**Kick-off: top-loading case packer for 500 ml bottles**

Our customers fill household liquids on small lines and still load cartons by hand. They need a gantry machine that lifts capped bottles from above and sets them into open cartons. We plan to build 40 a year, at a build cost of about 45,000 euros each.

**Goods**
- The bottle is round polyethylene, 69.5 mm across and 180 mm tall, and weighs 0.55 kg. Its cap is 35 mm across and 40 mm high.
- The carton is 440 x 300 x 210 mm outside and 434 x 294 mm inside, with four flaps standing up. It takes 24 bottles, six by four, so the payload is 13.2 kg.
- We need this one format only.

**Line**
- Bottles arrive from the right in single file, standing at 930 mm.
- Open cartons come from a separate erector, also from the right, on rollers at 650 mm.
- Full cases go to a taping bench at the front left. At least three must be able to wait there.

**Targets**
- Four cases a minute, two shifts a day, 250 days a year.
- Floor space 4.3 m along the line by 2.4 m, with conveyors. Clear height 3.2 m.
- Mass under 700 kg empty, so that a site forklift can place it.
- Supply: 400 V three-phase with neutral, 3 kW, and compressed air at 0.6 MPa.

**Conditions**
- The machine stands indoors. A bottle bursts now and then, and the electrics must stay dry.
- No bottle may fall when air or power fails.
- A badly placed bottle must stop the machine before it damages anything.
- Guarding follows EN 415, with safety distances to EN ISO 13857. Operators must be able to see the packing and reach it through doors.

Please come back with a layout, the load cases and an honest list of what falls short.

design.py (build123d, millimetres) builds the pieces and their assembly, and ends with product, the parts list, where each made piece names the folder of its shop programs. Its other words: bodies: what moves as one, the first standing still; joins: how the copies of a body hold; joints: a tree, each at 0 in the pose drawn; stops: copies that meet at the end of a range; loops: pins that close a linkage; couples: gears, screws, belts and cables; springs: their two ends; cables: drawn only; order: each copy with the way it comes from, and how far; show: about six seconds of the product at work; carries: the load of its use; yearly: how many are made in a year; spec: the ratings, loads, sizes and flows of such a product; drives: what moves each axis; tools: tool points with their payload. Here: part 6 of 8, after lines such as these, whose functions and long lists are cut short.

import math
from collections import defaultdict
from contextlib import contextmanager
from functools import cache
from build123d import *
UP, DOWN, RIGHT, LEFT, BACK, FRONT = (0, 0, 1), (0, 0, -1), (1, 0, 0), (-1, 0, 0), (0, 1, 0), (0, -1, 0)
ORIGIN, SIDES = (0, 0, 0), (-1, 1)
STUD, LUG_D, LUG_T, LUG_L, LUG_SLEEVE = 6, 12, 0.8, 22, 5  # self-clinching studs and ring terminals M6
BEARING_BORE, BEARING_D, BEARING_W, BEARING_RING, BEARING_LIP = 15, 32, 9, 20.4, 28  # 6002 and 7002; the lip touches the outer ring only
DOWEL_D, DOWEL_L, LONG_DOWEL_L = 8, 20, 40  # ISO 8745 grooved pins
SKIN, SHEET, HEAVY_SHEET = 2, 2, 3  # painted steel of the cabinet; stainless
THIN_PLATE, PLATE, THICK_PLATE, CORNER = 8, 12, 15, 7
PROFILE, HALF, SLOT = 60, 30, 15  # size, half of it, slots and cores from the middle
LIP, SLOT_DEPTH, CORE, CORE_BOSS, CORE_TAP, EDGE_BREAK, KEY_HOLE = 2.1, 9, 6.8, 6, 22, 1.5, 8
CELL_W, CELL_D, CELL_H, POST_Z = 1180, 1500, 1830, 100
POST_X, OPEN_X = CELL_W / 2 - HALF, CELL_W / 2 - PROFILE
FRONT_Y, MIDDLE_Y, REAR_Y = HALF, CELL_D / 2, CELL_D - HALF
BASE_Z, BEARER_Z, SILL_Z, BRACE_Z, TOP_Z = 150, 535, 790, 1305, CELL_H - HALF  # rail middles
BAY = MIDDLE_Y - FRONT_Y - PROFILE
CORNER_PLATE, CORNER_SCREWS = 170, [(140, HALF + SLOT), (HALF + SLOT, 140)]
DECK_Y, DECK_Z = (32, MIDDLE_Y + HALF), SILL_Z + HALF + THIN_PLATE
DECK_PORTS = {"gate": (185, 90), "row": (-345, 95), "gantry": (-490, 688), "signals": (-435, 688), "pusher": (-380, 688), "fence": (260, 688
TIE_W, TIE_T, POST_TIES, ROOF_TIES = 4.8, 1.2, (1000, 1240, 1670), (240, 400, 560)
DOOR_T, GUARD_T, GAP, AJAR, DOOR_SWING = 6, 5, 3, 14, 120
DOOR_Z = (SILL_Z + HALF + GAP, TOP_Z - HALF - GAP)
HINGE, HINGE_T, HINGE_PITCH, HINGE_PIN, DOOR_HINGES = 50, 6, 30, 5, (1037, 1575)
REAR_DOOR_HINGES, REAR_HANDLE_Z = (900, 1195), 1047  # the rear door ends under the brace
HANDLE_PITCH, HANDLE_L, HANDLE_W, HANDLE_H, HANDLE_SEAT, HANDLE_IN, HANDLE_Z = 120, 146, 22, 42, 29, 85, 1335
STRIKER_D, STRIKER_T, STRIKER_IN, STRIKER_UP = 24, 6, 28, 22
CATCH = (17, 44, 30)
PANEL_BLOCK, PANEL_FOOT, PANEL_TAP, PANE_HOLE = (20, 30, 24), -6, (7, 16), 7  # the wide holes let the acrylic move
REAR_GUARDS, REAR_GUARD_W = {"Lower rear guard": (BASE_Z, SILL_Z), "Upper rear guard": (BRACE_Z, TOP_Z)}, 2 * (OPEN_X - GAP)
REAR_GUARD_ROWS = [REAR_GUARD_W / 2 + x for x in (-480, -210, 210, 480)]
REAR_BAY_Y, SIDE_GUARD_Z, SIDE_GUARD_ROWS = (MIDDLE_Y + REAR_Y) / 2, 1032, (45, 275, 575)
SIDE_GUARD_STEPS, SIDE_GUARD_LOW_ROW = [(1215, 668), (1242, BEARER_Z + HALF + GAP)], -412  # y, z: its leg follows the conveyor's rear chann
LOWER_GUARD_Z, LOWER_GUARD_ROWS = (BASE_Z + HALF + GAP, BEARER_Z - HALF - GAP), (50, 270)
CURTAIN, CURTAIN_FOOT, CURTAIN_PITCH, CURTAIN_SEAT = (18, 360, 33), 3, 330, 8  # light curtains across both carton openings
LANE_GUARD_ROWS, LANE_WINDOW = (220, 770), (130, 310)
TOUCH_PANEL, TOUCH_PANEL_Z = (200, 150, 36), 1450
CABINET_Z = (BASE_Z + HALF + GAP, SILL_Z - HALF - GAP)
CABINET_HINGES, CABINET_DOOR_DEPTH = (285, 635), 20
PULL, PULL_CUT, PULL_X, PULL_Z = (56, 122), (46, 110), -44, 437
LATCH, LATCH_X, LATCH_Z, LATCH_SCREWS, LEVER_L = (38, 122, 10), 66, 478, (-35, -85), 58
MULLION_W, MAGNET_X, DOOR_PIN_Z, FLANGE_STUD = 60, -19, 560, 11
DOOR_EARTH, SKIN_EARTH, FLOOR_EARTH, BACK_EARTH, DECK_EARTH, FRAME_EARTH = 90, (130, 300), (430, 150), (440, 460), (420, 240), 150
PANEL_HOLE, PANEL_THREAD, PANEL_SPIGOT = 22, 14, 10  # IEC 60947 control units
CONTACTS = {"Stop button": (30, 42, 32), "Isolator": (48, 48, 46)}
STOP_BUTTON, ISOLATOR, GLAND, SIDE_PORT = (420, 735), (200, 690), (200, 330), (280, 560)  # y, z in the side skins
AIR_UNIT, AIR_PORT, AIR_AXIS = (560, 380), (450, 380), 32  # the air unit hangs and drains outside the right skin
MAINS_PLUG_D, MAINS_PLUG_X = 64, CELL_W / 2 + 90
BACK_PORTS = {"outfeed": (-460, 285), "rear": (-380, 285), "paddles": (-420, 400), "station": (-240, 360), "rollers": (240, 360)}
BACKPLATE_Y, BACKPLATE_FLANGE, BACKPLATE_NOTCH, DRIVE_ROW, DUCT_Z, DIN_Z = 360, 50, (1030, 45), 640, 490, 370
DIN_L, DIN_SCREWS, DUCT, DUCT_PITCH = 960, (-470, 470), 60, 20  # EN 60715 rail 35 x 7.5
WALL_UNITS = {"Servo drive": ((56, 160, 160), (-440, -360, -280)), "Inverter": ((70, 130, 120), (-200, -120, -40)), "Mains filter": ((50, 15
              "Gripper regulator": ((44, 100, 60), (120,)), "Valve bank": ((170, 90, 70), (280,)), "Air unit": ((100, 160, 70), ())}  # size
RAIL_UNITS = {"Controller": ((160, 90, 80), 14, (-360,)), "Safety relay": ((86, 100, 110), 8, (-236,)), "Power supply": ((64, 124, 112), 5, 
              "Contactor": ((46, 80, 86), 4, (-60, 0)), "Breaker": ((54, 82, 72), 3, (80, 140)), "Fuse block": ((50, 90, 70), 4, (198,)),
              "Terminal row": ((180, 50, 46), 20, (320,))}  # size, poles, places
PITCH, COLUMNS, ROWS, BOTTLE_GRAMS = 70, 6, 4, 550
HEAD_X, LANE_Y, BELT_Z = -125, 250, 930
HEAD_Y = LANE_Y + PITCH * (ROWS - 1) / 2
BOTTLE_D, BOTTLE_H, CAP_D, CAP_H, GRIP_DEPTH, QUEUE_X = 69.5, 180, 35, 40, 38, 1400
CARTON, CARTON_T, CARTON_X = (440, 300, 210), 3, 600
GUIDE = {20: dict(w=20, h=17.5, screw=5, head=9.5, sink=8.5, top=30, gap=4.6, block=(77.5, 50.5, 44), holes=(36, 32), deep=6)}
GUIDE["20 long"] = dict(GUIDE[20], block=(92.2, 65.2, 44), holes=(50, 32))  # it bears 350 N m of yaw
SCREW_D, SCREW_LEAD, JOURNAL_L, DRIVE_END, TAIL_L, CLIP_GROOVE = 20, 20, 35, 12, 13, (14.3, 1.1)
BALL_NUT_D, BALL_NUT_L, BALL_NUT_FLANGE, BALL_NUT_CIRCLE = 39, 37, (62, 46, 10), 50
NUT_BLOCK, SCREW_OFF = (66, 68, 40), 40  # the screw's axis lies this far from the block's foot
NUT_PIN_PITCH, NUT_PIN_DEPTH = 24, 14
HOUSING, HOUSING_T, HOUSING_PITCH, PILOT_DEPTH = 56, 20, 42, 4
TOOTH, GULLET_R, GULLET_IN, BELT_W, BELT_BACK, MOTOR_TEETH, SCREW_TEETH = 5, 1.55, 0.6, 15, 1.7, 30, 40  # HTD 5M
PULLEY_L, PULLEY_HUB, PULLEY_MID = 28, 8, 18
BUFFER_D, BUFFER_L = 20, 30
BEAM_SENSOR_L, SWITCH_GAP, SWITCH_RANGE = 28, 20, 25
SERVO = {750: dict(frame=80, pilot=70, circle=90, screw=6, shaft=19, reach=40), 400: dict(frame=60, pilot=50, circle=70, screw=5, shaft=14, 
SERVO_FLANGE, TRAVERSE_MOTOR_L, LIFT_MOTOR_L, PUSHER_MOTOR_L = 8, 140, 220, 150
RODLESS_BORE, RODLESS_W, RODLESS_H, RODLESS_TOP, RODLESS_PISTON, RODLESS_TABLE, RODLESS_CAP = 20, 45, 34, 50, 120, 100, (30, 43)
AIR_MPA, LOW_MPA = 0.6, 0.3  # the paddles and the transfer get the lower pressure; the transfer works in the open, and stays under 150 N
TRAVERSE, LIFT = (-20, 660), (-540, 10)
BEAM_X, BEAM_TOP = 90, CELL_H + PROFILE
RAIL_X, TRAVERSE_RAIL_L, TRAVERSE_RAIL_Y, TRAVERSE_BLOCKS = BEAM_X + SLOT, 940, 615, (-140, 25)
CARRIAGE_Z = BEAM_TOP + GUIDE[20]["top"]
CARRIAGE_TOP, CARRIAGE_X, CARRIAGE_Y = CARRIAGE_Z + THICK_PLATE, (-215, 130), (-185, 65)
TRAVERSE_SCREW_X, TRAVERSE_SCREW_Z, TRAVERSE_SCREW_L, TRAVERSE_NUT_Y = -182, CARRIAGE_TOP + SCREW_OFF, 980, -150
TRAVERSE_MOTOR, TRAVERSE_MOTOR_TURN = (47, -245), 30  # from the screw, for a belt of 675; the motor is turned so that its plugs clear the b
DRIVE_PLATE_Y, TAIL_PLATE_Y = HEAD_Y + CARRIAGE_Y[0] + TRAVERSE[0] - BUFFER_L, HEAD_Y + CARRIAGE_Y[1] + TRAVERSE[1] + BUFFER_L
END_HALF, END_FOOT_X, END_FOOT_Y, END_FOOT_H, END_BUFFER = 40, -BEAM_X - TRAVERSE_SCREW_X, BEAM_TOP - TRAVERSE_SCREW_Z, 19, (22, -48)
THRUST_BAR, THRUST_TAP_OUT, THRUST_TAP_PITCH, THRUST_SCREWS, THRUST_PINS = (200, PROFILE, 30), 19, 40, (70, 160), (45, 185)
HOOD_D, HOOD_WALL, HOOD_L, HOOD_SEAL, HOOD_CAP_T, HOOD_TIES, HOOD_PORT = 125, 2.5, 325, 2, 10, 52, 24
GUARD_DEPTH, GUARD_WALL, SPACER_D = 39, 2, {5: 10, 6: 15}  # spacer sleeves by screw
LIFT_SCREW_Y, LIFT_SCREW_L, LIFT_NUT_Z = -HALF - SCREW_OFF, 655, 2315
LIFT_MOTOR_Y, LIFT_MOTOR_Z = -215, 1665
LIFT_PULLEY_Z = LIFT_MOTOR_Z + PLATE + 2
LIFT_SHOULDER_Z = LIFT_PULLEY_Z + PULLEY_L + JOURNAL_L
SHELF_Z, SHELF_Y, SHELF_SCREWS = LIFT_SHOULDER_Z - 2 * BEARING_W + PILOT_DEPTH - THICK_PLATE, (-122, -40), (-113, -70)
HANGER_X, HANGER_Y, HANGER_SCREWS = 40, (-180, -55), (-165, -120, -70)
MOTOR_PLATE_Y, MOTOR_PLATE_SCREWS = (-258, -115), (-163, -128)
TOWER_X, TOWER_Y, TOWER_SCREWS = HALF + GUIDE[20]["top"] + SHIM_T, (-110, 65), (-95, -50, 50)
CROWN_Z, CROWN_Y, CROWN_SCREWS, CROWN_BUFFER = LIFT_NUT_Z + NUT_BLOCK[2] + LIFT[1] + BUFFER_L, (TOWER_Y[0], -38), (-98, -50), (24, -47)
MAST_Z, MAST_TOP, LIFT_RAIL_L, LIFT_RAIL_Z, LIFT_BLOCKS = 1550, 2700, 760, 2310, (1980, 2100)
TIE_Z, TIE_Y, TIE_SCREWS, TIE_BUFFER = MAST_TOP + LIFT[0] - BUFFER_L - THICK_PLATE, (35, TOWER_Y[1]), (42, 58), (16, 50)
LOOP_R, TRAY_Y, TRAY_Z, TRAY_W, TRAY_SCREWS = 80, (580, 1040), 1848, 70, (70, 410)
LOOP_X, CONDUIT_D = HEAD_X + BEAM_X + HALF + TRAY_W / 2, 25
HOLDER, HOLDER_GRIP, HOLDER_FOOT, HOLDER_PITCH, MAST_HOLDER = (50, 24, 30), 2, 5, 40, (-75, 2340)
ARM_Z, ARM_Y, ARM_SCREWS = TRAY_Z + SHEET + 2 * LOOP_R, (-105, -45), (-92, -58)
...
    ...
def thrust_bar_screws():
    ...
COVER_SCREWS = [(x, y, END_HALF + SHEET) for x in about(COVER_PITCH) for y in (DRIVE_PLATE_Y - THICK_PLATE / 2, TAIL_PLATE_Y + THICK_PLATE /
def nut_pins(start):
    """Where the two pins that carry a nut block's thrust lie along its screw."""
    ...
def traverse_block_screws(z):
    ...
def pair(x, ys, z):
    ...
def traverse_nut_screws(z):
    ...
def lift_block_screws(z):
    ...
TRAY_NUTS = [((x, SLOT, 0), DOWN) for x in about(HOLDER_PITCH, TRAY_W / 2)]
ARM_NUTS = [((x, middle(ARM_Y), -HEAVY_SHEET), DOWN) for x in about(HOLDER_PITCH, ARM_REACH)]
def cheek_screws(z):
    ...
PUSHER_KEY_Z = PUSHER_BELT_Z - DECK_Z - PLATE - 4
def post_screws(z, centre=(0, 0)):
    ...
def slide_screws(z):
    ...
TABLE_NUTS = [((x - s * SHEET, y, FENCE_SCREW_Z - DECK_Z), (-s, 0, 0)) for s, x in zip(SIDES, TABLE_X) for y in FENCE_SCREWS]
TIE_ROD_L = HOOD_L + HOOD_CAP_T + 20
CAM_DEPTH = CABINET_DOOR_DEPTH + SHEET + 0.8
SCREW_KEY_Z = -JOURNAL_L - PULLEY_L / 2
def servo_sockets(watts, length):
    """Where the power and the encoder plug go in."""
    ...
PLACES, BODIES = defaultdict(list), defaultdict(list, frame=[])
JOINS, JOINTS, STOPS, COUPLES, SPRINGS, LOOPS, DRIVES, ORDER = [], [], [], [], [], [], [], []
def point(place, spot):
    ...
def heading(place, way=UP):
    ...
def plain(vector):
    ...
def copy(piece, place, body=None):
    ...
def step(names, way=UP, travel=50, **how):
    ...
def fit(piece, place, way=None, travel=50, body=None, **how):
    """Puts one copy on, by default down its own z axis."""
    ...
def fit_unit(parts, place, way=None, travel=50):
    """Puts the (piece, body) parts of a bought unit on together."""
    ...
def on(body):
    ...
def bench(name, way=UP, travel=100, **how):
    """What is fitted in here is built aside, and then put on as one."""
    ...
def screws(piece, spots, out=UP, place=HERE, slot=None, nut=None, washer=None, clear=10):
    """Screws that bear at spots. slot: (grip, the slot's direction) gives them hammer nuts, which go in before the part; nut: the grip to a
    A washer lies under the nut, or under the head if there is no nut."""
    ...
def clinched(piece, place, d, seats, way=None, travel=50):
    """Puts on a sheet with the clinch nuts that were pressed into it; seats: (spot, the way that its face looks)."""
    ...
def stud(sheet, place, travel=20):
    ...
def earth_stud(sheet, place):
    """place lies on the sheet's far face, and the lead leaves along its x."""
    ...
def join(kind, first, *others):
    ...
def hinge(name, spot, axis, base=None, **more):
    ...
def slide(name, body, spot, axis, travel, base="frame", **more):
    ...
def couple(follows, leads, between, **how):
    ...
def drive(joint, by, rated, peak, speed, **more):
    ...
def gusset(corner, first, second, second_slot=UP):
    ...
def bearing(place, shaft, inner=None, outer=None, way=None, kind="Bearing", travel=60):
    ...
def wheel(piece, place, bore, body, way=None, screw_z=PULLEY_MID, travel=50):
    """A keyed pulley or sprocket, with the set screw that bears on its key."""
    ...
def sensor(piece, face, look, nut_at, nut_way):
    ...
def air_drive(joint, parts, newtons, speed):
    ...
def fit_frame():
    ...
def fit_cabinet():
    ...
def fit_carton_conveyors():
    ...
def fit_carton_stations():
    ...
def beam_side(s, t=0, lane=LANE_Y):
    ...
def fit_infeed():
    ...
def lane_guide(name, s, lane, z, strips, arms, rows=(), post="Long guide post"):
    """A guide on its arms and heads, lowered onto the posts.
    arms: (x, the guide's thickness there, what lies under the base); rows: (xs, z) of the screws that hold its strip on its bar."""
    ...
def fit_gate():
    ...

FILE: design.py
def fit_lane():
    place = at((FRONT_GUIDE_X[0], beam_side(-1), GUIDE_Z), BACK)
    strips = [("Front guide " + piece, place * Pos(0, 0, z)) for piece, z in (("stiffener", -PLATE), ("bar", 0), ("strip", FACING_T))]
    front, rear, z = LANE_Y - LANE_W / 2, LANE_Y + LANE_W / 2 + LANE_PLAY, REAR_STRIP_SCREW_Z
    lane_guide("front guide", -1, LANE_Y, GUIDE_Z, strips, [(x, GUIDE_T, 0) for x in FRONT_BRACKETS], [(STIFFENER_SCREWS, GUIDE_Z)])
    screws("Sunk screw M5x20", [(GATE_X, front, GUIDE_Z)], BACK)
    place = at((REAR_GUIDE_X[0], rear + GUIDE_T, GUIDE_Z), FRONT)
    lane_guide("rear guide", 1, LANE_Y, REAR_ARM_Z, [("Rear guide bar", place * Pos(0, 0, -REAR_BAR_T)), ("Rear guide", place)], [(x, GUIDE_T + REAR_BAR_T, 0) for x in REAR_BRACKETS],
               [(REAR_STRIP_SCREWS, z)], "Guide post")
    strips = [("Deflector", Pos(0, rear, DEFLECTOR_Z[0])), ("Entry guide", at((ENTRY_GUIDE_X, beam_side(1, LANE_PLAY, FEED_Y), z), FRONT))]
    lane_guide("entry guide", 1, FEED_Y, z, strips, [(ENTRY_BRACKETS[0], 2 * GUIDE_T, PLATE)] + [(x, GUIDE_T, 0) for x in ENTRY_BRACKETS[1:]])
    screws("Sunk screw M5x20", [(x, rear, DEFLECTOR_SCREW_Z) for x in DEFLECTOR_SCREWS], FRONT)
    strips = [("Crossing guide", Pos(0, front, GUIDE_Z)), ("Feed guide", at((FEED_GUIDE_X, beam_side(-1, 0, FEED_Y), GUIDE_Z), BACK))]
    lane_guide("feed guide", -1, FEED_Y, GUIDE_Z, strips, [(x, GUIDE_T, 0) for x in FEED_BRACKETS], [(LAP_SCREWS, GUIDE_Z)])
    screws("Cap screw M5x35", [(x, beam_side(-1, PLATE), GUIDE_Z) for x in WEDGE_SCREWS], FRONT)
    sensor("Photo eye", (QUEUE_SENSOR_X, FEED_Y - LANE_W / 2 - 1, GUIDE_Z), BACK, (QUEUE_SENSOR_X, beam_side(-1, 0, FEED_Y), GUIDE_Z), FRONT)


def fit_back_fence():
    """Air holds it at the lane while the first row forms. Then it is vented, and the rows push it back against the drag of its seals, which keeps them from coasting."""
    place, y = Pos(RODLESS_X, RODLESS_Y, DECK_Z), BACK_FENCE_HOME + BACK_FENCE_OUT
    carriage = Pos(RODLESS_X, y + FENCE_POST_Y, DECK_Z)
    parts = [copy("Fence cylinder", place), copy("Fence carriage", carriage, "back fence")]
    step(parts, UP, 200)
    screws("Cap screw M5x50", rodless_screws(BACK_FENCE_STROKE, RODLESS_CAP[1]), UP, place)
    with on("back fence"):
        fit("Fence post", carriage * Pos(0, 0, RODLESS_TOP))
        fit("Back fence", Pos(0, y, BACK_FENCE_Z[0]), travel=130)
        screws("Cap screw M6x140", post_screws(BACK_FENCE_Z[1] - DECK_Z), UP, carriage)
    slide("back fence", "back fence", carriage.position, BACK, (-BACK_FENCE_OUT, BACK_FENCE_STROKE - BACK_FENCE_OUT))
    air_drive("back fence", parts, AIR_MPA * math.pi * RODLESS_BORE ** 2 / 4, 300)


def fit_collator():
    (left, right), stop_z = TABLE_X, middle(END_STOP_Z)
    clinched("Collating table", Pos(0, 0, DECK_Z), 6, TABLE_NUTS, UP, 120)
    screws("Button screw M6x8", table_screws(DECK_Z + SHEET))
    fit("End stop", at((left - PLATE, 0, FENCE_Z[0]), RIGHT), LEFT)
    screws("Button screw M6x20", [(left - PLATE, y, FENCE_SCREW_Z) for y in FENCE_SCREWS], LEFT)
    for piece, z in (("Stop facing", stop_z), ("Lower stop facing", middle(LOW_STOP_Z))):
        fit(piece, at((left, 0, z), RIGHT))
        screws("Sunk screw M4x12", [(left + FACING_T, y, z) for y in STOP_SCREWS], RIGHT)
    sensor("Photo eye", (left + FACING_T - 1, LANE_Y, stop_z), RIGHT, (left - PLATE, LANE_Y, stop_z), LEFT)
    fit("Side fence", at((right, 0, FENCE_Z[0]), RIGHT))
    screws("Cap screw M6x10", [(right + HEAVY_SHEET, y, FENCE_SCREW_Z) for y in FENCE_SCREWS], RIGHT)

    g, rail = GUIDE[20], at((SLIDE_X, middle(PUSHER_Y), DECK_Z), UP, BACK)
    fit("Pusher rail", rail)
    screws("Cap screw M5x16", [(x, 0, g["h"] - g["sink"]) for x in rail_holes(PUSHER_RAIL_L)], UP, rail)
    fit("Pusher block", at((SLIDE_X, SLIDE_Y, DECK_Z), UP, BACK), FRONT, 105, "pusher")
    pulleys = []
    for end, y, shaft in zip(SIDES, PUSHER_Y, ("Idler shaft", "Pusher shaft")):
        base, body, axis = at((PUSHER_X, y, DECK_Z), UP, (end, 0, 0)), shaft.lower(), at((PUSHER_X, y, DECK_Z + PLATE), UP, LEFT)
        fit("Stool plate", base)
        with bench(body):
            name = fit(shaft, axis, body=body)
            fit("Key 6", axis * Pos(0, 0, PUSHER_KEY_Z), LEFT, body=body)
            pulleys.append(wheel("Pusher pulley" if end > 0 else "Idler pulley", at((PUSHER_X, y, PUSHER_BELT_Z - PULLEY_MID), UP, LEFT), PUSHER_SHAFT, body, DOWN, travel=60))
            bearing(axis * at(ORIGIN, DOWN), name, body)
            bearing(axis * Pos(0, 0, STOOL_LEG[2]), name, body, travel=110)
        hinge(body, axis.position, UP)
    belt = fit("Pusher belt", Pos(PUSHER_X, PUSHER_Y[0], PUSHER_BELT_Z), in_place="wound")
    for end, y, body, base in zip(SIDES, PUSHER_Y, ("idler shaft", "pusher shaft"), PLACES["Stool plate"]):
        legs = [fit("Stool leg", base * Pos(s * STOOL_X, STOOL_Y, PLATE)) for s in SIDES]
        top = at((PUSHER_X, y, LANTERN_Z if end > 0 else STOOL_Z + PLATE), DOWN, (-end, 0, 0))
        with bench(body + " top", UP, 120):
            fit("Reducer plate" if end > 0 else "Stool plate", top)
            if end > 0:
                fit("Coupling housing", Pos(PUSHER_X, y, LANTERN_Z))
                screws("Cap screw M5x30", square(LANTERN_PITCH, REDUCER_PLATE_T - 5), UP, top)
        for s, leg in zip(SIDES, legs):
            join("press", fit("Stool pin", base * Pos(s * STOOL_X, STOOL_Y + STOOL_PIN_OUT, PLATE + (STOOL_LEG[2] - STOOL_PIN[1]) / 2), travel=80), leg)
        for s in SIDES if end < 0 else ():
            fit("Hammer nut", base * Pos(s * STOOL_X, STOOL_Y, -THIN_PLATE) * Rot(0, 0, 90), DOWN, 90)
        screws("Cap screw M6x80" if end < 0 else "Cap screw M6x90", [(s * STOOL_X, STOOL_Y, 0) for s in SIDES], DOWN, top)
        buffer = fit("Buffer", at((SLIDE_X, y + end * (STOOL_Y - STOOL_LEG[1] / 2), PUSHER_BELT_Z), (0, -end, 0)))
        STOPS.append({"joint": "pusher", "at": PUSHER_STROKE * (end > 0), "between": ["Pusher slide-1", buffer]})
    place = Pos(PUSHER_X, PUSHER_Y[1], REDUCER_Z)
    with bench("pusher reducer"):
        _, output, sun = fit_unit([("Reducer case", None), ("Reducer output", "pusher shaft"), ("Reducer input", "pusher motor")], place)
        join("clamp", fit("Jaw coupling", Pos(PUSHER_X, PUSHER_Y[1], COUPLING_Z), DOWN, body="pusher shaft"), output, "Pusher shaft-1")
        place = place * at((0, 0, REDUCER_L), DOWN, BACK)
        motor = fit_unit([("Pusher motor", None), ("Pusher rotor", "pusher motor")], place, UP)
        join("clamp", sun, motor[1])
    screws("Cap screw M5x100", servo_holes(400, -SERVO_FLANGE), DOWN, place)
    hinge("pusher motor", place.position, UP)
    with on("pusher"):
        place = Pos(SLIDE_X, SLIDE_Y, SLIDE_Z)
        runner = fit("Pusher slide", place)
        screws("Cap screw M5x30", slide_screws(SLIDE[2] - 7), UP, place)
        fit("Pusher post", place * Pos(0, 0, SLIDE[2]))
        place = at((PUSHER_X + tip_radius(PUSHER_TEETH), SLIDE_Y, PUSHER_BELT_Z), LEFT)
        fit("Belt clamp", place, UP)
        screws("Cap screw M4x16", [(0, y, CLAMP_PLATE[2]) for y in about(CLAMP_PITCH)], UP, place)
        face = LANE_Y - LANE_W / 2
        with bench("blade"):
            fit("Pusher blade", Pos(0, face - FACING_T, BLADE_Z[0]))
            fit("Blade facing", at((0, face - FACING_T, BLADE_Z[0] + 25), BACK))
            screws("Sunk screw M4x12", [(x, face, BLADE_Z[0] + 25) for x in BLADE_SCREWS], BACK, nut=FACING_T + HEAVY_SHEET)
        screws("Cap screw M8x120", post_screws(BLADE_Z[1], (SLIDE_X, SLIDE_Y)))
    slide("pusher", "pusher", (SLIDE_X, SLIDE_Y, SLIDE_Z), BACK, (0, PUSHER_STROKE), after={"back fence": BACK_FENCE_STROKE - BACK_FENCE_OUT})
    couple("pusher shaft", "pusher", [pulleys[1], runner], ratio=360 / (PUSHER_TEETH * TOOTH))
    couple("idler shaft", "pusher shaft", pulleys, belt=belt)
    couple("pusher motor", "pusher shaft", [sun, output], ratio=REDUCER_RATIO, unit=True)
    drive("pusher", motor, 180, 540, 400)  # it brakes at 1 m/s2 at the end of a push


def screw_unit(kind, place, nut_z, nut_body, key_turn):
    """A ball screw with its nut, nut block and fixed bearings; place lies on its shoulder."""
    joint, turned = kind.lower(), place * Rot(0, 0, key_turn)
    body = joint + " screw"
    parts = [copy(kind + " screw", turned, body), copy(kind + " nut", place * Pos(0, 0, nut_z), nut_body)]
    step(parts)
    with on(nut_body):
        fit("Nut block", place * Pos(0, 0, nut_z), travel=TRAVERSE_SCREW_L - nut_z + 30)
        screws("Cap screw M5x20", ball_nut_holes(nut_z - BALL_NUT_FLANGE[2]), DOWN, place)
    fit("Bearing housing", place * Pos(0, 0, PILOT_DEPTH - 2 * BEARING_W), -heading(place), 80)
    for k in (1, 2):
        bearing(place * Pos(0, 0, -k * BEARING_W), None, body, way=-heading(place), kind="Thrust", travel=70)
    fit("Lock nut", place * at((0, 0, -2 * BEARING_W), DOWN), body=body)
    fit("Key 4", turned * Pos(0, 0, SCREW_KEY_Z), heading(turned, RIGHT), body=body)
    hinge(body, place.position, heading(place))
    couple(body, joint, parts, ratio=-360 / SCREW_LEAD, unit=True)


def driven_end(kind, place, key_turn):
    screws("Cap screw M5x35", square(HOUSING_PITCH, HOUSING_T + PILOT_DEPTH - 2 * BEARING_W), UP, place)
    return wheel("Screw pulley", place * Rot(0, 0, key_turn) * Pos(0, 0, -JOURNAL_L - PULLEY_L), DRIVE_END, kind.lower() + " screw", -heading(place), travel=35)


def floating_end(kind, place, length):
    bearing(place * Pos(0, 0, length), None, kind.lower() + " screw")
    fit("Circlip", place * Pos(0, 0, length + BEARING_W), body=kind.lower() + " screw")


def belt_stage(kind, place, pulley_z, screw_pulley, belt_place, screw="Cap screw M6x20", **fastening):
    """The servo, its pulley and the belt to the screw."""
    joint = kind.lower()
    body = joint + " motor"
    with bench(body, -heading(place)):
        motor = fit_unit([(kind + " motor", None), (kind + " rotor", body)], place)
        pulley = wheel("Motor pulley", place * Pos(0, 0, pulley_z), SERVO[750]["shaft"], body)
    screws(screw, servo_holes(750, -SERVO_FLANGE), DOWN, place, **fastening)
    hinge(body, place.position, heading(PLACES[kind + " screw"][0]))
    couple(body, joint + " screw", [pulley, screw_pulley], belt=fit(kind + " belt", belt_place, in_place="wound"))
    drive(joint, motor, 850, 2500, 750, brake=kind == "Lift")  # 2.4 and 7.2 N m through 30:40 and a lead of 20, at 85%


def guide_set(kind, place, length, blocks, body):
    """A size 20 rail on its nut strip, and two blocks at these distances along it."""
    g, along = GUIDE[20], heading(place, RIGHT)
    fit(kind + " nut strip", place * Pos(0, 0, -LIP), along, CELL_D)
    fit(kind + " rail", place)
    screws("Cap screw M5x16", [(x, 0, g["h"] - g["sink"]) for x in rail_holes(length)], UP, place)
    for x in blocks:
        fit(kind + " block", place * Pos(x, 0, 0), along, length / 2 - x + 50, body)


def travel_end(joint, end, struck, buffer_spot, switch_spot, way, target=BUFFER_L):
    """target: how far from the plate the face lies that the switch sees, when the buffer is met."""
    STOPS.append({"joint": joint, "at": end, "between": [struck, fit("Buffer", at(buffer_spot, way), travel=10)]})
    sensor("Limit switch", Vector(switch_spot) + Vector(way) * (target - SWITCH_GAP), way, switch_spot, way)


def pin_nut_block(k):
    """Two grooved pins lead the screw's thrust from a nut block into what it drives."""
    for z in nut_pins(0):
        join("press", fit("Dowel", PLACES["Nut block"][k] * at((0, SCREW_OFF - NUT_PIN_DEPTH + 1, z), BACK), travel=80), f"Nut block-{k + 1}")


def conduit_holder(place, piece="Conduit holder"):
    fit(piece, place)
    screws("Cap screw M4x12", [(x, 0, HOLDER_FOOT) for x in about(HOLDER_PITCH)], UP, place)


def between_plates(piece, z, half, ys, way=UP):
    fit(piece, Pos(HEAD_X, HEAD_Y, z), way, 120)
    for s in SIDES:
        screws("Cap screw M6x25", [(HEAD_X + s * (half + PLATE), HEAD_Y + y, z + THICK_PLATE / 2) for y in ys], (s, 0, 0))


def fit_carriage():
    axis = Pos(HEAD_X, HEAD_Y, 0)
    fit("Carriage plate", axis * Pos(0, 0, CARRIAGE_Z))
    for x in (-HANGER_X - PLATE, HANGER_X):
        fit("Hanger", axis * at((x, 0, LIFT_MOTOR_Z + PLATE), RIGHT), DOWN)
    screws("Cap screw M6x30", pair(HANGER_X, HANGER_SCREWS, CARRIAGE_TOP), UP, axis)
    for x in (-TOWER_X - PLATE, TOWER_X):
        fit("Tower", axis * at((x, 0, CARRIAGE_TOP), RIGHT), UP)
    screws("Cap screw M6x30", pair(TOWER_X, TOWER_SCREWS, CARRIAGE_Z), DOWN, axis)
    between_plates("Bearing shelf", SHELF_Z, HANGER_X, SHELF_SCREWS, DOWN)
    place = axis * Pos(0, LIFT_SCREW_Y, LIFT_SHOULDER_Z)
    with bench("lift screw", UP, 760):
        screw_unit("Lift", place, LIFT_NUT_Z - LIFT_SHOULDER_Z, "head", 90)
    pulley = driven_end("Lift", place, 90)
    between_plates("Crown plate", CROWN_Z, TOWER_X, CROWN_SCREWS)
    between_plates("Tower tie", TIE_Z, TOWER_X, TIE_SCREWS, BACK)
    for end, struck, (x, y), z, way in zip(LIFT, ("Mast cap-1", "Nut block-1"), (TIE_BUFFER, CROWN_BUFFER), (TIE_Z + THICK_PLATE, CROWN_Z), (UP, DOWN)):
        travel_end("lift", end, struck, point(axis, (-x, y, z)), point(axis, (x, y, z)), way)
    floating_end("Lift", place, LIFT_SCREW_L)
    with bench("lift motor plate", DOWN):
        fit("Lift motor plate", axis * Pos(0, 0, LIFT_MOTOR_Z))
        fit("Bulkhead elbow", axis * at((0, MANIFOLD_Y, LIFT_MOTOR_Z), DOWN, LEFT) * Rot(0, 0, COIL_TAIL))
    screws("Cap screw M6x25", pair(HANGER_X, MOTOR_PLATE_SCREWS, LIFT_MOTOR_Z), DOWN, axis, washer="Washer")
    belt_stage("Lift", axis * Pos(0, LIFT_MOTOR_Y, LIFT_MOTOR_Z), LIFT_PULLEY_Z - LIFT_MOTOR_Z, pulley, axis * Pos(0, LIFT_SCREW_Y, LIFT_PULLEY_Z + PULLEY_MID))
    place = axis * Pos(TOWER_X + PLATE, 0, ARM_Z)
    clinched("Cable arm", place, 4, ARM_NUTS, RIGHT)
    screws("Cap screw M6x12", [(HEAVY_SHEET, y, -25) for y in ARM_SCREWS], RIGHT, place)
    conduit_holder(Pos(LOOP_X, HEAD_Y + middle(ARM_Y), ARM_Z))
    conduit_holder(axis * at((TOWER_X + PLATE, *MAST_HOLDER), RIGHT), "Lift conduit holder")

def fit_gantry():
    axis = Pos(HEAD_X, HEAD_Y, 0)
    for s in SIDES:
        beam = fit("Gantry beam", at((HEAD_X + s * BEAM_X, 0, CELL_H + HALF), BACK), UP)
        for y in (FRONT_Y + SLOT, REAR_Y - SLOT):
            gusset((HEAD_X + s * (BEAM_X + HALF), y, CELL_H), (s, 0, 0), UP, BACK)
        guide_set("Traverse", at((HEAD_X + s * RAIL_X, TRAVERSE_RAIL_Y, BEAM_TOP), UP, BACK), TRAVERSE_RAIL_L, [HEAD_Y + y - TRAVERSE_RAIL_Y for y in TRAVERSE_BLOCKS], "carriage")
        for y, way in ((0, FRONT), (CELL_D, BACK)):
            join("press", fit("End cap", at((HEAD_X + s * BEAM_X, y, CELL_H + HALF), way)), beam)
    for x in about(2 * SLOT, HEAD_X - BEAM_X):  # they lead the screw's thrust from its beam into the frame
        gusset((x, CELL_D - PROFILE, CELL_H), FRONT, DOWN, BACK)
    place = Pos(HEAD_X + BEAM_X + HALF, TRAY_Y[0], TRAY_Z)
    clinched("Cable tray", place, 4, TRAY_NUTS, RIGHT)
    screws("Button screw M6x8", [(SHEET, y, BEAM_TOP - SLOT - TRAY_Z) for y in TRAY_SCREWS], RIGHT, place, (SHEET, BACK))
    conduit_holder(place * Pos(TRAY_W / 2, SLOT, SHEET))
    with on("carriage"):
        with bench("carriage", UP, 520):
            fit_carriage()
        screws("Cap screw M5x20", traverse_block_screws(CARRIAGE_TOP), UP, axis)
    slide("traverse", "carriage", (HEAD_X, HEAD_Y, CARRIAGE_Z), BACK, TRAVERSE)

    x = HEAD_X + TRAVERSE_SCREW_X
    shoulder = at((x, DRIVE_PLATE_Y + 2 * BEARING_W - PILOT_DEPTH, TRAVERSE_SCREW_Z), BACK)

    def end_plate(piece, y, end, inner, way, target):
        place = at((x, y, TRAVERSE_SCREW_Z), FRONT)
        fit(piece, place)
        fit("Thrust bar", place * at((END_FOOT_X - HALF, END_FOOT_Y - HALF, inner), LEFT, UP if inner else DOWN), way)
        screws("Sunk screw M8x30", thrust_screws(THICK_PLATE - inner), DOWN if inner else UP, place)
        travel_end("traverse", end, "Carriage plate-1", point(place, (*END_BUFFER, inner)), point(place, (END_FOOT_X, END_FOOT_Y + END_FOOT_H / 2, inner)), way, target)
        return place

    def screw_to_the_beam(plate):
        bar, t = PLACES["Thrust bar"][-1], THRUST_BAR[2]
        screws("Cap screw M6x25", end_plate_screws(), BACK, plate, (END_FOOT_H, UP))
        screws("Cap screw M6x40", thrust_bar_screws(), UP, bar, (t, RIGHT), washer="Washer")
        for pin in THRUST_PINS:
            join("press", fit("Long dowel", bar * Pos(pin, 0, t - LONG_DOWEL_L)), f"Thrust bar-{len(PLACES['Thrust bar'])}")

    with bench("traverse drive", path=[[0, 0, 3], [-160, 0, 0], [0, 70, 0], [0, 0, 400]]):
        plate = end_plate("Traverse drive plate", DRIVE_PLATE_Y, TRAVERSE[0], 0, BACK, BUFFER_L + 6)
        with bench("traverse screw", BACK, 80):
            screw_unit("Traverse", shoulder, HEAD_Y + TRAVERSE_NUT_Y - shoulder.position.Y, "carriage", -90)
        belt_z = JOURNAL_L + PULLEY_L - PULLEY_MID - 2 * BEARING_W + PILOT_DEPTH
        belt_stage("Traverse", plate * Pos(*TRAVERSE_MOTOR, 0) * Rot(0, 0, 90 + TRAVERSE_MOTOR_TURN), belt_z - PULLEY_MID, driven_end("Traverse", shoulder, -90), plate * Pos(0, 0, belt_z),
                   "Cap screw M6x30", nut=SERVO_FLANGE + THICK_PLATE, washer="Washer")
        fit("Traverse belt guard", plate * Pos(0, 0, THICK_PLATE))
        screws("Cap screw M5x50", traverse_guard_screws(THICK_PLATE + GUARD_DEPTH), UP, plate)
        hood = plate * at((*TRAVERSE_MOTOR, 0), DOWN) * Rot(0, 0, -TRAVERSE_MOTOR_TURN)
        for s in SIDES:
            fit("Tie rod", hood * Pos(s * HOOD_TIES, 0, TIE_ROD_L - 12))
        fit("Hood seal", hood, travel=TIE_ROD_L)
        fit("Motor hood", hood * Pos(0, 0, HOOD_SEAL), travel=TIE_ROD_L)
        fit("Hood cap", hood * Pos(0, 0, HOOD_L))
        for s in SIDES:
            fit("Nut M5", hood * Pos(s * HOOD_TIES, 0, HOOD_L + HOOD_CAP_T))
        for socket in servo_sockets(750, TRAVERSE_MOTOR_L):
            place = PLACES["Traverse motor"][0] * at(socket, RIGHT)
            fit("Motor plug", place, path=[plain(heading(place) * 25), [-HOOD_D, 0, 0]])
    screw_to_the_beam(plate)
    with on("carriage"):
        screws("Cap screw M8x30", traverse_nut_screws(CARRIAGE_Z), DOWN, axis)
        pin_nut_block(1)
    with bench("traverse tail", BACK, 80):
        plate = end_plate("Traverse tail plate", TAIL_PLATE_Y + THICK_PLATE, TRAVERSE[1], THICK_PLATE, FRONT, BUFFER_L + 1)
    screw_to_the_beam(plate)
    floating_end("Traverse", shoulder, TRAVERSE_SCREW_L)
    place = Pos(x, 0, TRAVERSE_SCREW_Z)
    fit("Screw cover", place, travel=130)
    screws("Button screw M5x10", COVER_SCREWS, UP, place)

    with on("head"):
        screws("Button screw M8x16", [(s * SLOT, LIP - HALF, LIFT_NUT_Z + NUT_BLOCK[2] / 2) for s in SIDES], BACK, axis)  # the mast's slots slide over their heads
        with bench("mast", UP, 920):
            fit("Mast", axis * Pos(0, 0, MAST_Z))
            for s in SIDES:
                guide_set("Lift", axis * at((s * HALF, -SLOT, LIFT_RAIL_Z), (s, 0, 0), UP), LIFT_RAIL_L, [z - LIFT_RAIL_Z for z in LIFT_BLOCKS], "carriage")
            fit("Mast cap", axis * Pos(0, 0, MAST_TOP))
            screws("Cap screw M8x30", square(2 * SLOT, MAST_TOP + PLATE), UP, axis)
            fit("Conduit fitting", axis * Pos(0, 0, MAST_TOP + PLATE))
        pin_nut_block(0)
        fit("Mast flange", axis * Pos(0, 0, MAST_Z - PLATE), DOWN)
        screws("Cap screw M8x20", square(2 * SLOT, MAST_Z - PLATE + 8.5), DOWN, axis)
    with on("carriage"):
        for runner in PLACES["Lift block"]:
            fit("Lift shim", runner * Pos(0, 0, GUIDE[20]["top"]), FRONT, 130)
        for tower, z, out in zip(PLACES["Tower"], (0, PLATE), (DOWN, UP)):
            screws("Cap screw M5x18", lift_block_screws(z), out, tower)
    slide("lift", "head", (HEAD_X, HEAD_Y, middle(LIFT_BLOCKS)), UP, LIFT, "carriage")


def fit_gripper(k, x, y):
    body, turn = f"cup {k + 1}", 180 * (x > 0)
    place = Pos(HEAD_X + x, HEAD_Y + y, CUP_Z) * Rot(0, 0, turn)
    roof, liner = place * Pos(0, 0, CUP_H), place * Pos(0, 0, COLLAR_NOSE - LINER_SQUEEZE)
    fit("Gripper bush", Pos(HEAD_X + x, HEAD_Y + y, CARRIER_Z), DOWN, 180)
    fit("Gripper stem", roof * Pos(0, 0, STEM_L), UP, STEM_L + 30, body)
    spring = fit("Cup spring", roof, DOWN, 100)
    with on(body), bench(body, DOWN):
        fit("Gripper cup", place)
        with bench(body + " liner", DOWN):
            fit("Liner cage", liner * Pos(0, 0, LINER_FLANGE))
            fit("Cup liner", liner, DOWN)
        fit("Cup collar", place, DOWN)
        fit("Cup fitting", roof * Pos(CUP_PORT_R, 0, 0))
    slide(body, body, roof.position, UP, (0, CUP_TRAVEL), "head")  # it may also swivel, as nothing stands out of its round
    SPRINGS.append({"copy": spring, "from": [body, plain(roof.position)], "to": ["head", plain(point(roof, (0, 0, SPRING_FITTED)))]})


def fit_head():
    top = Pos(HEAD_X, HEAD_Y, CARRIER_TOP)
    with on("head"):
        with bench("head", DOWN):
            fit("Carrier plate", Pos(HEAD_X, HEAD_Y, CARRIER_Z))
            long, deep, high = MANIFOLD
            bore = top * Pos(0, MANIFOLD_Y, MANIFOLD_AXIS)
            fit("Manifold", top * Pos(0, MANIFOLD_Y, 0))
            screws("Cap screw M5x18", [(x, MANIFOLD_Y, -CARRIER[2]) for x in MANIFOLD_SCREWS], DOWN, top)
            step([copy("Cup elbow", bore * at((x, -deep / 2, 0), FRONT, DOWN)) for x in spaced(COLUMNS * ROWS, PORT_PITCH)], FRONT)
            for s in SIDES:
                fit("Manifold plug", bore * at((s * long / 2, 0, 0), (s, 0, 0)))
            for k, (x, y, _) in enumerate(grip_spots(0)):
                fit_gripper(k, x, y)
            for s, piece in zip(SIDES, ("Beam sender", "Beam receiver")):
                with bench(piece.lower() + " bar"):
                    fit("Sensor bar", top * Pos(s * SENSOR_BAR_X, 0, 0))
                    for y in spaced(ROWS, PITCH):
                        sensor(piece, point(top, (s * (SENSOR_BAR_X - 12), y, BEAM_UP)), (-s, 0, 0), point(top, (s * (SENSOR_BAR_X - SENSOR_BAR[0] / 2), y, BEAM_UP)), (-s, 0, 0))
                fit("Head cheek", top * Pos(0, s * CHEEK_Y, 0))
            screws("Cap screw M4x35", square(2 * SENSOR_BAR_X, SENSOR_BAR[2], across=2 * PITCH), UP, top)
            fit("Inlet elbow", top * Pos(0, MANIFOLD_Y, high) * Rot(0, 0, COIL_TAIL))
            fit("Junction box", top * Pos(JUNCTION_X, 0, 0))
            screws("Cap screw M4x16", [(JUNCTION_X, y, JUNCTION[2]) for y in about(JUNCTION[1] - 12)], UP, top)
            with bench("head bridge"):
                bridge = fit("Head bridge", top * Pos(0, 0, CHEEK_H))
                for x in about(FLANGE_PITCH):
                    join("press", fit("Dowel", top * Pos(x, 0, CHEEK_H)), bridge)
                fit("Mast bush", top * at((0, 0, CHEEK_H), DOWN))
            screws("Cap screw M6x70", cheek_screws(CHEEK_H + PLATE), UP, top)
        screws("Cap screw M8x25", square(FLANGE_PITCH, MAST_Z, (HEAD_X, HEAD_Y)))
        hose = fit("Spiral hose", Pos(HEAD_X, HEAD_Y, COIL_Z[0]), in_place="wound")
    low, high = [plain((HEAD_X, HEAD_Y + MANIFOLD_Y, z)) for z in COIL_Z]
    SPRINGS.append({"copy": hose, "from": ["head", low], "to": ["carriage", high]})


def hung(name, pin, along, out, ajar, heights, t, build, **more):
    """A door on two hinges. In its place x runs to the free edge, y up or down, and z outward from the door's face."""
    shut = at((*pin, 0), out, along)
    up = round(heading(shut, BACK).Z)
    swung = shut * Rot(0, -ajar, 0)
    leaves = [Pos(0, up * z, 0) * Rot(-90, 0, 0) for z in heights]
    screw, washer = ("Sunk screw M6x20", "Large washer") if t == DOOR_T else ("Sunk screw M6x16", "Washer")
    rows = [up * z for height in heights for z in about(HINGE_PITCH, height)]
    with bench(name, out):
        with on(name):
            build(swung * Pos(0, 0, -HINGE_T), up)
            for leaf in leaves:
                step([copy("Hinge frame leaf", shut * leaf, "frame"), copy("Hinge door leaf", swung * leaf)], heading(swung))
            screws(screw, [(HINGE_PITCH / 2, y, 0) for y in rows], UP, swung, nut=HINGE_T + t, washer=washer)
    screws("Sunk screw M6x12", [(-HINGE_PITCH / 2, y, 0) for y in rows], UP, shut, (HINGE_T, BACK))
    hinge(name, (*pin, heights[0]), Vector(along).cross(Vector(out)), range=[-ajar, DOOR_SWING - ajar], **more)


def fit_clear_door(name, piece, pin, along, out, width, ajar, top=TOP_Z, hinges=DOOR_HINGES, handle=HANDLE_Z):
    for catch, z, way in (("Door catch", SILL_Z + HALF, UP), ("Door switch", top - HALF, DOWN)):
        place = at(Vector(*pin, z) + Vector(along) * (width - STRIKER_IN) - Vector(out) * (HINGE_T + SLOT), way, out)
        fit(catch, place)
        screws("Cap screw M6x12", [(0, y, 6) for y in about(CATCH[1] - 16)], UP, place, (6, BACK), clear=CATCH[2])

    def build(face, up):
        fit(piece, face * Pos(0, up * DOOR_Z[0], -DOOR_T * (up > 0)) * Rot(90 - 90 * up, 0, 0))
        fit("Bow handle", face * Pos(width - HANDLE_IN, up * handle, 0) * Rot(0, 0, 90))
        screws("Cap screw M6x45", [(width - HANDLE_IN, up * z, HANDLE_SEAT) for z in about(HANDLE_PITCH, handle)], UP, face, nut=HANDLE_SEAT + DOOR_T, washer="Large washer", clear=20)
        for disc, z in zip(("Striker", "Switch actuator"), striker_heights(top)):
            fit(disc, face * at((width - STRIKER_IN, up * z, -DOOR_T), DOWN))
            screws("Button screw M5x12", [(width - STRIKER_IN, up * z, 0)], UP, face, washer="Large washer")

    hung(name, pin, along, out, ajar, hinges, DOOR_T, build)


def fit_guard(piece, spot, out, opening, rows, run=UP, extra=()):
    """A pane on blocks between two profiles that lie along run; an extra row has a block on the second profile only."""
    face = tuple(map(abs, out))
    along, seats = Vector(run).cross(Vector(face)), [(s, row) for s in SIDES for row in rows] + [(1, row) for row in extra]
    for s, row in seats:
        place = at(Vector(spot) - Vector(out) * SLOT + along * (s * opening / 2) + Vector(run) * row, along * -s, out) * Pos(0, -PANEL_TAP[0], 0)
        fit("Panel block", place)
        screws("Cap screw M6x30", [(0, PANEL_FOOT, PANEL_BLOCK[2])], UP, place, (PANEL_BLOCK[2], BACK))
    place = at(spot, face, along)
    fit(piece, place * Pos(0, 0, -GUARD_T * (face == out)), out)
    screws("Button screw M5x16", [point(place, (s * (opening / 2 - PANEL_TAP[1]), row, 0)) for s, row in seats], out, washer="Large washer")


def fit_lower_guards():
    for s in SIDES:
        fit_guard("Lower side guard", (s * CELL_W / 2, REAR_BAY_Y, LOWER_GUARD_Z[0]), (s, 0, 0), BAY, LOWER_GUARD_ROWS)


def close_cabinet():
    def cabinet_door(piece, s):
        door = fit(piece, at((s * OPEN_X, 0, middle(CABINET_Z)), BACK, (-s, 0, 0)))
        earth_stud(door, at((s * (OPEN_X - DOOR_EARTH), FLANGE_STUD, CABINET_Z[0]), UP, (s, 0, 0)))
        return door

    def left_door(face, up):
        door = cabinet_door("Left cabinet door", -1)
        stud(door, at((-GAP / 2 - SKIN, FLANGE_STUD, DOOR_PIN_Z), RIGHT))
        join("snap", fit("Recessed pull", at((PULL_X, 0, PULL_Z), FRONT)), door)

    def right_door(face, up):
        cabinet_door("Right cabinet door", 1)
        place = at((LATCH_X, 0, LATCH_Z), FRONT)
        parts = fit_unit([("Latch case", None), ("Latch lever", "latch")], place)
        screws("Cap screw M4x6", [(0, y, -SKIN) for y in LATCH_SCREWS], DOWN, place)
        hinge("latch", place.position, BACK, holds_by=parts)

    hung("left cabinet door", (-OPEN_X, -HINGE_T), RIGHT, FRONT, 0, CABINET_HINGES, SKIN, left_door, after={"latch": 90, "right cabinet door": 30})
    hung("right cabinet door", (OPEN_X, -HINGE_T), LEFT, FRONT, 0, CABINET_HINGES, SKIN, right_door, after={"latch": 90})
    edge, from_the_side = CELL_W / 2, [[0, 70, 0], [CELL_W / 2 + 50, 0, 0]]
    fit("Latch cam", at((LATCH_X, 0, LATCH_Z), FRONT), body="latch", path=from_the_side)
    fit("Button screw M5x10", at((LATCH_X, CAM_DEPTH + 3, LATCH_Z), BACK), body="latch", path=from_the_side)
    for s, piece, controls in ((-1, "Left skin", {"Stop button": STOP_BUTTON}), (1, "Right skin", {"Isolator": ISOLATOR, "Cable gland": GLAND})):
        with bench(piece.lower(), (s, 0, 0), 80):
            skin = fit(piece, at((s * edge - SKIN * (s < 0), 0, BASE_Z), RIGHT))
            earth_stud(skin, at((s * (edge + SKIN), *SKIN_EARTH), (-s, 0, 0), DOWN))
            for control, (y, z) in controls.items():
                place = at((s * (edge + SKIN), y, z), (s, 0, 0))
                fit(control, place)
                fit("Panel nut", at((s * edge, y, z), (-s, 0, 0)))
                if control in CONTACTS:
                    fit(control + " contacts", place, (-s, 0, 0))
            if s > 0:
                fit("Air unit", at((edge + SKIN, *AIR_UNIT), RIGHT))
                screws("Cap screw M4x8", [(edge + SKIN + 2, AIR_UNIT[0], z) for z in air_unit_rows()], RIGHT, nut=SKIN + 2)
        screws("Button screw M6x8", [(s * (edge + SKIN), y, z + BASE_Z) for y, z, _ in side_skin_screws()], (s, 0, 0), slot=(SKIN, UP))
    for port in (SIDE_PORT, AIR_PORT):
        fit("Skin bush", at((edge + SKIN, *port), RIGHT))
    fit("Mains plug", at((MAINS_PLUG_X, CELL_D, MAINS_PLUG_D / 2), BACK))


def fit_covers():
    edge = CELL_W / 2
    for s, y, way in ((-1, 0, RIGHT), (1, 0, BACK), (1, CELL_D, LEFT), (-1, CELL_D, FRONT)):
        place = at((s * CELL_W / 2, y, CELL_H), UP, way)
        fit("Corner plate", place)
        for spot, along in zip(CORNER_SCREWS, (RIGHT, BACK)):
            screws("Cap screw M6x10", [(*spot, HEAVY_SHEET)], UP, place, (HEAVY_SHEET, along))
    for z in POST_TIES:
        join("tie", fit("Post tie", Pos(-POST_X, MIDDLE_Y, z), in_place="tied"), "Middle left post-1")
    for y in ROOF_TIES:
        join("tie", fit("Roof tie", at((-POST_X, y, TOP_Z), BACK, UP), in_place="tied"), "Side rail-3")
    for piece, rails in REAR_GUARDS.items():
        fit_guard(piece, (-REAR_GUARD_W / 2, CELL_D, middle(rails)), BACK, span(rails) - PROFILE, REAR_GUARD_ROWS, RIGHT)
    for s in SIDES:
        for piece, y, look in zip(("Curtain sender", "Curtain receiver"), about(BAY, REAR_BAY_Y), (BACK, FRONT)):
            place = at((s * (POST_X + SLOT), y, SIDE_GUARD_Z - CURTAIN[1] / 2), look)
            fit(piece, place)
            screws("Cap screw M6x16", [(0, z, CURTAIN_SEAT) for z in about(CURTAIN_PITCH)], UP, place, (CURTAIN_SEAT, BACK), clear=CURTAIN[2])
        fit_guard("Side guard", (s * edge, REAR_BAY_Y, SIDE_GUARD_Z), (s, 0, 0), BAY, SIDE_GUARD_ROWS, extra=[SIDE_GUARD_LOW_ROW])
    fit_guard("Lane guard", (edge, middle((FRONT_Y, MIDDLE_Y)), DOOR_Z[0]), RIGHT, BAY, LANE_GUARD_ROWS)
    place = at((-edge, MIDDLE_Y + SLOT, TOUCH_PANEL_Z), LEFT)
    fit("Touch panel", place)
    screws("Cap screw M6x10", [(0, y, 3) for y in about(TOUCH_PANEL[1] + 22)], UP, place, (3, BACK))
    fit_clear_door("side door", "Side door", (-edge - HINGE_T, PROFILE), BACK, LEFT, BAY, 0)
    for s, name in zip(SIDES, ("left door", "right door")):
        fit_clear_door(name, "Front door", (s * OPEN_X, -HINGE_T), (-s, 0, 0), FRONT, OPEN_X, AJAR)
    fit_clear_door("rear door", "Rear door", (-OPEN_X, CELL_D + HINGE_T), RIGHT, BACK, 2 * OPEN_X, 0, BRACE_Z, REAR_DOOR_HINGES, REAR_HANDLE_Z)


PICK = CUP_Z - COLLAR_H - (BELT_Z + BOTTLE_H - GRIP_DEPTH)  # the lift's stroke to the caps
SET_DOWN = PICK + BELT_Z - (ROLLER_Z + ROLLER_D / 2 + 2 * CARTON_T)  # and until the bottles stand on the carton's floor
SPREADERS = ("end paddles", "side paddles")
LOAD, FLAPS = [f"bottle {k + 1}" for k in range(COLUMNS * ROWS)], [f"carton flap {k + 1}" for k in range(4)]


def fit_goods():
    """The case load stands on the table, and the carton on the rollers."""
    for name, (x, y, z) in zip(LOAD, grip_spots(BELT_Z)):
        spot = (HEAD_X + x, HEAD_Y - y, z)
        fit("Bottle", Pos(spot), body=name, path=[move for move in ([0, LANE_Y - spot[1], 0], [REAR_GUIDE_X[1] - 2 * PITCH - spot[0], 0, 0], [0, 0, BOTTLE_H]) if any(move)])
        slide(name, name, spot, UP, (0, PICK), "head", loose=True)
    fit("Bottle", Pos(QUEUE_X, FEED_Y, BELT_Z), UP, 120, "next bottle")
    slide("next bottle", "next bottle", (QUEUE_X, FEED_Y, BELT_Z), UP, (0, BOTTLE_H), loose=True)
    place = Pos(CARTON_X, CASE_Y, ROLLER_Z + ROLLER_D / 2)
    parts = [copy("Carton", place, "carton")]
    slide("carton", "carton", place.position, LEFT, (0, CARTON_X - CARTON[0] / 2 - CASE_STOP_X), loose=True, after={"flap frame": -FLAP_STROKE})  # the rollers carry it by friction, as far as the outfeed stop
    for k, name in enumerate(FLAPS):
        crease = place * Rot(0, 0, 90 * k) * Pos(0, -CARTON[1 - k % 2] / 2, CARTON[2])
        parts.append(copy(("Long flap", "Short flap")[k % 2], crease, name))
        hinge(name, crease.position, heading(crease, RIGHT), "carton", range=[0, 85], holds_by=[parts[0], parts[-1]])  # a springy crease that the flap frame bends
    step(parts, RIGHT, 520)


fit_frame()
fit_cabinet()
fit_lower_guards()
fit_carton_conveyors()
fit_carton_stations()
fit_infeed()
fit_collator()
fit_back_fence()
fit_gate()
fit_lane()
fit_gantry()
fit_head()
close_cabinet()
fit_covers()
fit_goods()


# ======== Cables and hoses

CABLES, LAID = [], defaultdict(int)
MAINS, POWER, ENCODER, WIRE, SIGNAL, FINE_LEAD, HOSE, CUP_HOSE = 11, 8, 6, 5, 4, 3, 6, 4  # diameters
CABLE_BEND, GREY_LEAD, BLUE_HOSE, EARTH_LEAD = 3.2, "#a8abad rubber", "#2a6fc0 rubber", "#9cb82a rubber"
DUCT_Y, NOTCH_Z = BACKPLATE_Y - DUCT / 2, SILL_Z - 24
EYES = ("outfeed stop", "branch stop", "station", "transfer", "row", "queue")  # in the order of their copies


def cable(d, *route, finish="black rubber"):
    """A cable round these corners. A name among them is the body that carries what follows, and a number the radius of the next bend."""
    body, radius, corners = "frame", None, []
    for entry in route:
        if isinstance(entry, str):
            body = entry
        elif isinstance(entry, (int, float)):
            radius = entry
        else:
            corners.append((Vector(entry), body, radius or CABLE_BEND * d))
            radius = None
    ways, through = [(b[0] - a[0]).normalized() for a, b in zip(corners, corners[1:])], []
    for (corner, body, radius), before, after in zip(corners, [ways[0], *ways], [*ways, ways[-1]]):
        turn = math.radians(before.get_angle(after))
        reach = max(d / 2, radius * math.tan(turn / 2))
        ends = [(corner - before * reach, before), (corner + after * reach, after)] if turn > 0.001 else [(corner, after)]
        through += [[body, plain(spot), plain(way)] for spot, way in ends]
    CABLES.append({"d": d, "finish": finish, "through": through})


def next_place(name, count):
    LAID[name] += 1
    return (LAID[name] - 1) % count


def loom(name, *corners, side=3, pitch=9):
    """The next free place in a square bundle along these corners."""
    row, column = divmod(next_place(name, side * side), side)
    shift = Vector([(k - (side - 1) / 2) * pitch for k in (column, row, (row + column) % side)])
    return [Vector(corner) + shift for corner in corners]


def leaving(piece, k, spot, way, length):
    """The first straight of a lead that leaves a copy."""
    place = PLACES[piece][k]
    return [point(place, spot), point(place, Vector(spot) + Vector(way) * length)]


def eye_lead(name, length=20):
    return leaving("Photo eye", EYES.index(name), (0, 0, BEAM_SENSOR_L), UP, length)


def terminal(name, k=0, end=None):
    """The next free terminal of a unit on the backplate, on the side toward the duct unless end is given."""
    (wide, high, _), *_, xs = {**WALL_UNITS, **RAIL_UNITS}[name]
    end, row = end or (-1 if name in WALL_UNITS else 1), DRIVE_ROW if name in WALL_UNITS else DIN_Z
    places = [x for x in spaced(DIN_L // DUCT_PITCH - 1, DUCT_PITCH) if abs(x - xs[k]) < (wide - WIRE) / 2]
    return places[next_place((name, k, end), len(places))], row + end * high / 2


def out_of_duct(name, k, y, z):
    x, end = terminal(name, k)
    return [(x, y, z), (x, y, end)]


def panel_wire(first, second):
    row, layer = divmod(next_place("duct", 8), 2)
    y, z = DUCT_Y - 3 - 6 * layer, DUCT_Z + spaced(4, 8)[row]
    (enter, start), (leave, end) = out_of_duct(*first, y, z), out_of_duct(*second, y, z)
    cable(WIRE, start, *([enter, leave, end] if abs(end[0] - start[0]) > DUCT_PITCH else [(start[0], y, end[2])]))


def to_unit(name, k=0, rise_from=None):
    """From behind the backplate through its notch, and down into a drive or the valves."""
    x, z = terminal(name, k, 1)
    y, behind = DUCT_Y - 12, BACKPLATE_Y + 70
    return [*([(x, behind, rise_from)] if rise_from else []), (x, behind, NOTCH_Z), (x, y, NOTCH_Z), (x, y, z)]


def to_inputs(name="Controller"):
    """From behind the backplate through its notch, down its left edge and along the duct."""
    x, behind = 32 - OPEN_X, BACKPLATE_Y + 70
    run = loom("inputs", (x, behind, DRIVE_ROW - 40), (x, behind, NOTCH_Z), (x, DUCT_Y, NOTCH_Z), (x, DUCT_Y, DUCT_Z), side=6, pitch=5)
    return run + out_of_duct(name, 0, run[-1].Y, run[-1].Z)


def down_through(port, above=50):
    x, y = DECK_PORTS[port]
    return loom(port, (x, y, DECK_Z + above), (x, y, DRIVE_ROW - 40 if y > BACKPLATE_Y else NOTCH_Z))


def in_through(port, outside=60):
    x, z = BACK_PORTS[port]
    return loom(port, (x, MIDDLE_Y + HALF + outside, z), (x, MIDDLE_Y - 60, z))


def out_of_the_trunk():
    return in_through("outfeed", TRUNK_Y - MIDDLE_Y - HALF)


def wire_cabinet():
    side, (gland_y, gland_z), (switch_y, switch_z) = CELL_W / 2, GLAND, ISOLATOR
    cable(MAINS, *leaving("Mains plug", 0, ORIGIN, DOWN, 30), (MAINS_PLUG_X, CELL_D - 150, MAINS / 2), (MAINS_PLUG_X, gland_y + 200, MAINS / 2), (MAINS_PLUG_X, gland_y, gland_z),
          (side - 70, gland_y, gland_z), (side - 70, switch_y, switch_z - 160), (side - 38, switch_y, switch_z - 70), (side - 38, switch_y, switch_z - CONTACTS["Isolator"][1] / 2))
    x, z = terminal("Mains filter", 0, 1)
    cable(POWER, *leaving("Isolator", 0, (0, 0, -PANEL_THREAD - CONTACTS["Isolator"][2]), DOWN, 50), (side - 200, switch_y, NOTCH_Z), (x, DUCT_Y - 20, NOTCH_Z), (x, DUCT_Y - 20, z))
    row, controller, relay, fuses = ("Terminal row", 0), ("Controller", 0), ("Safety relay", 0), ("Fuse block", 0)
    drives = [(name, k) for name in ("Servo drive", "Inverter") for k in range(len(WALL_UNITS[name][1]))]
    for run in ([("Mains filter", 0), ("Breaker", 0), ("Contactor", 1), ("Contactor", 0), row], [("Mains filter", 0), ("Breaker", 1), ("Power supply", 0), fuses, row],
                [relay, fuses, controller, relay], [("Contactor", 0), relay, ("Contactor", 1)], [controller, ("Valve bank", 0)], *[[row, unit, controller] for unit in drives]):
        for first, second in zip(run, run[1:]):
            panel_wire(first, second)
    for unit in (*drives, drives[1]):  # safe torque off, and the feed of the lift's brake
        panel_wire(relay, unit)
    x, (y, z) = 30 - OPEN_X, STOP_BUTTON
    cable(SIGNAL, (PANEL_THREAD + CONTACTS["Stop button"][2] - SKIN - side, y, z), (x + 40, y, z), (x + 40, y, DRIVE_ROW - 80), *to_inputs("Safety relay"), finish=GREY_LEAD)
    x, y, z = -side - WIRE, MIDDLE_Y + 36, middle(TRUNK_Z)
    cable(WIRE, (x, y, TOUCH_PANEL_Z - TOUCH_PANEL[1] / 2), (x, y, z), (x, TRUNK_Y, z), *out_of_the_trunk(), *to_inputs(), finish=GREY_LEAD)

def pipe_air():
    (_, regulator), (valves, inlet) = [about(size[0], xs[0]) for size, xs in map(WALL_UNITS.get, ("Gripper regulator", "Valve bank"))]
    for d, z in ((MAIN_AIR, DRIVE_ROW), (CUP_HOSE, DRIVE_ROW + 14)):  # the grippers' air, and the pilot that opens its check valve
        cable(d, (valves, DUCT_Y, z), (regulator, DUCT_Y, z), finish=BLUE_HOSE)
    tie, outside, (front, rear), (y, z) = Vector(BRANCH_X + 110, BRANCH_LEGS[1], LEG_TIE_Z), CELL_W / 2 + SKIN + AIR_AXIS, about(WALL_UNITS["Air unit"][0][0], AIR_UNIT[0]), AIR_PORT
    low, x = middle(TRUNK_Z), inlet + 35
    over_the_tie = [(tie.X + 80, tie.Y - 400, MAIN_AIR / 2), (tie.X + 20, tie.Y - 110, MAIN_AIR / 2), tie + (0, -25, 22), tie + (110, TRUNK_Y - tie.Y + 35, 15), (tie.X + 210, TRUNK_Y + 35, low)]
    cable(MAIN_AIR, *over_the_tie, (TRUNK_X[1], TRUNK_Y + 14, low), (outside, TRUNK_Y + 14, low), (outside, rear + 60, z), (outside, rear, z))
    cable(MAIN_AIR, (outside, front, z), (outside, y, z), (x, y, z), (x, y, NOTCH_Z), (x, DUCT_Y, NOTCH_Z), (x, DUCT_Y, DRIVE_ROW), (inlet, DUCT_Y, DRIVE_ROW), finish=BLUE_HOSE)
    cable(SIGNAL, (outside, front, z + 10), (outside, y, z + 10), (x + 60, y, z + 10), *to_inputs("Safety relay"), finish=GREY_LEAD)


def wire_earths():
    """Each lug has a lead of its own to the earth terminals, whose feet also earth the DIN rail and the backplate."""
    floor, back, deck, frame, trunk, left_door, right_door, left, right = [leaving("Earth lug", k, (LUG_L, 0, LUG_SLEEVE / 2), RIGHT, 22) for k in range(len(PLACES["Earth lug"]))]
    low, front, x = DIN_Z - 130, DECK_EARTH[1], OPEN_X - 50
    over = [[(x + shift, BACKPLATE_Y + 70, DUCT_Z + 60), (x + shift, BACKPLATE_Y + 70, NOTCH_Z), (x + shift, front, NOTCH_Z), (x + shift, front, low)] for shift in (0, 6)]
    routes = [[*lead, (lead[1].X, lead[1].Y, low)] for lead in (left, frame, floor, right, deck)] + [[*back, *over[0]], [*trunk, (TRUNK_X[1] - 40, TRUNK_Y, middle(TRUNK_Z)), *out_of_the_trunk(), *over[1]]]
    for s, side, (plug, out) in zip(SIDES, ("left", "right"), (left_door, right_door)):
        slack = [(out.X, out.Y, LATCH_Z), "frame", (out.X - s * 120, PROFILE + 30, LATCH_Z + 40), (out.X, PROFILE + 30, DIN_Z), (out.X, PROFILE + 30, low)]
        routes.append([side + " cabinet door", plug, out, *slack])
    for route in routes:
        x, z = terminal("Terminal row", 0, -1)
        cable(SIGNAL, *route, (x, DUCT_Y, low), (x, DUCT_Y, z), finish=EARTH_LEAD)


def down_the_post(port):
    """From the roof down the left middle post, side by side, and through the deck."""
    x, y = (5 if port == "gantry" else 12) - OPEN_X, MIDDLE_Y + spaced(7, 8.5)[next_place(("post", port), 7)]
    return [(x, y, CELL_H + 25), (x, y, DECK_Z + 130), *down_through(port, 40)]


def along_the_roof():
    return loom("roof", (HEAD_X - 200, FRONT_Y, BEAM_TOP + 20), (HEAD_X - 280, FRONT_Y, CELL_H + 25), (-POST_X, FRONT_Y, CELL_H + 25), (-POST_X, MIDDLE_Y - 130, CELL_H + 25))
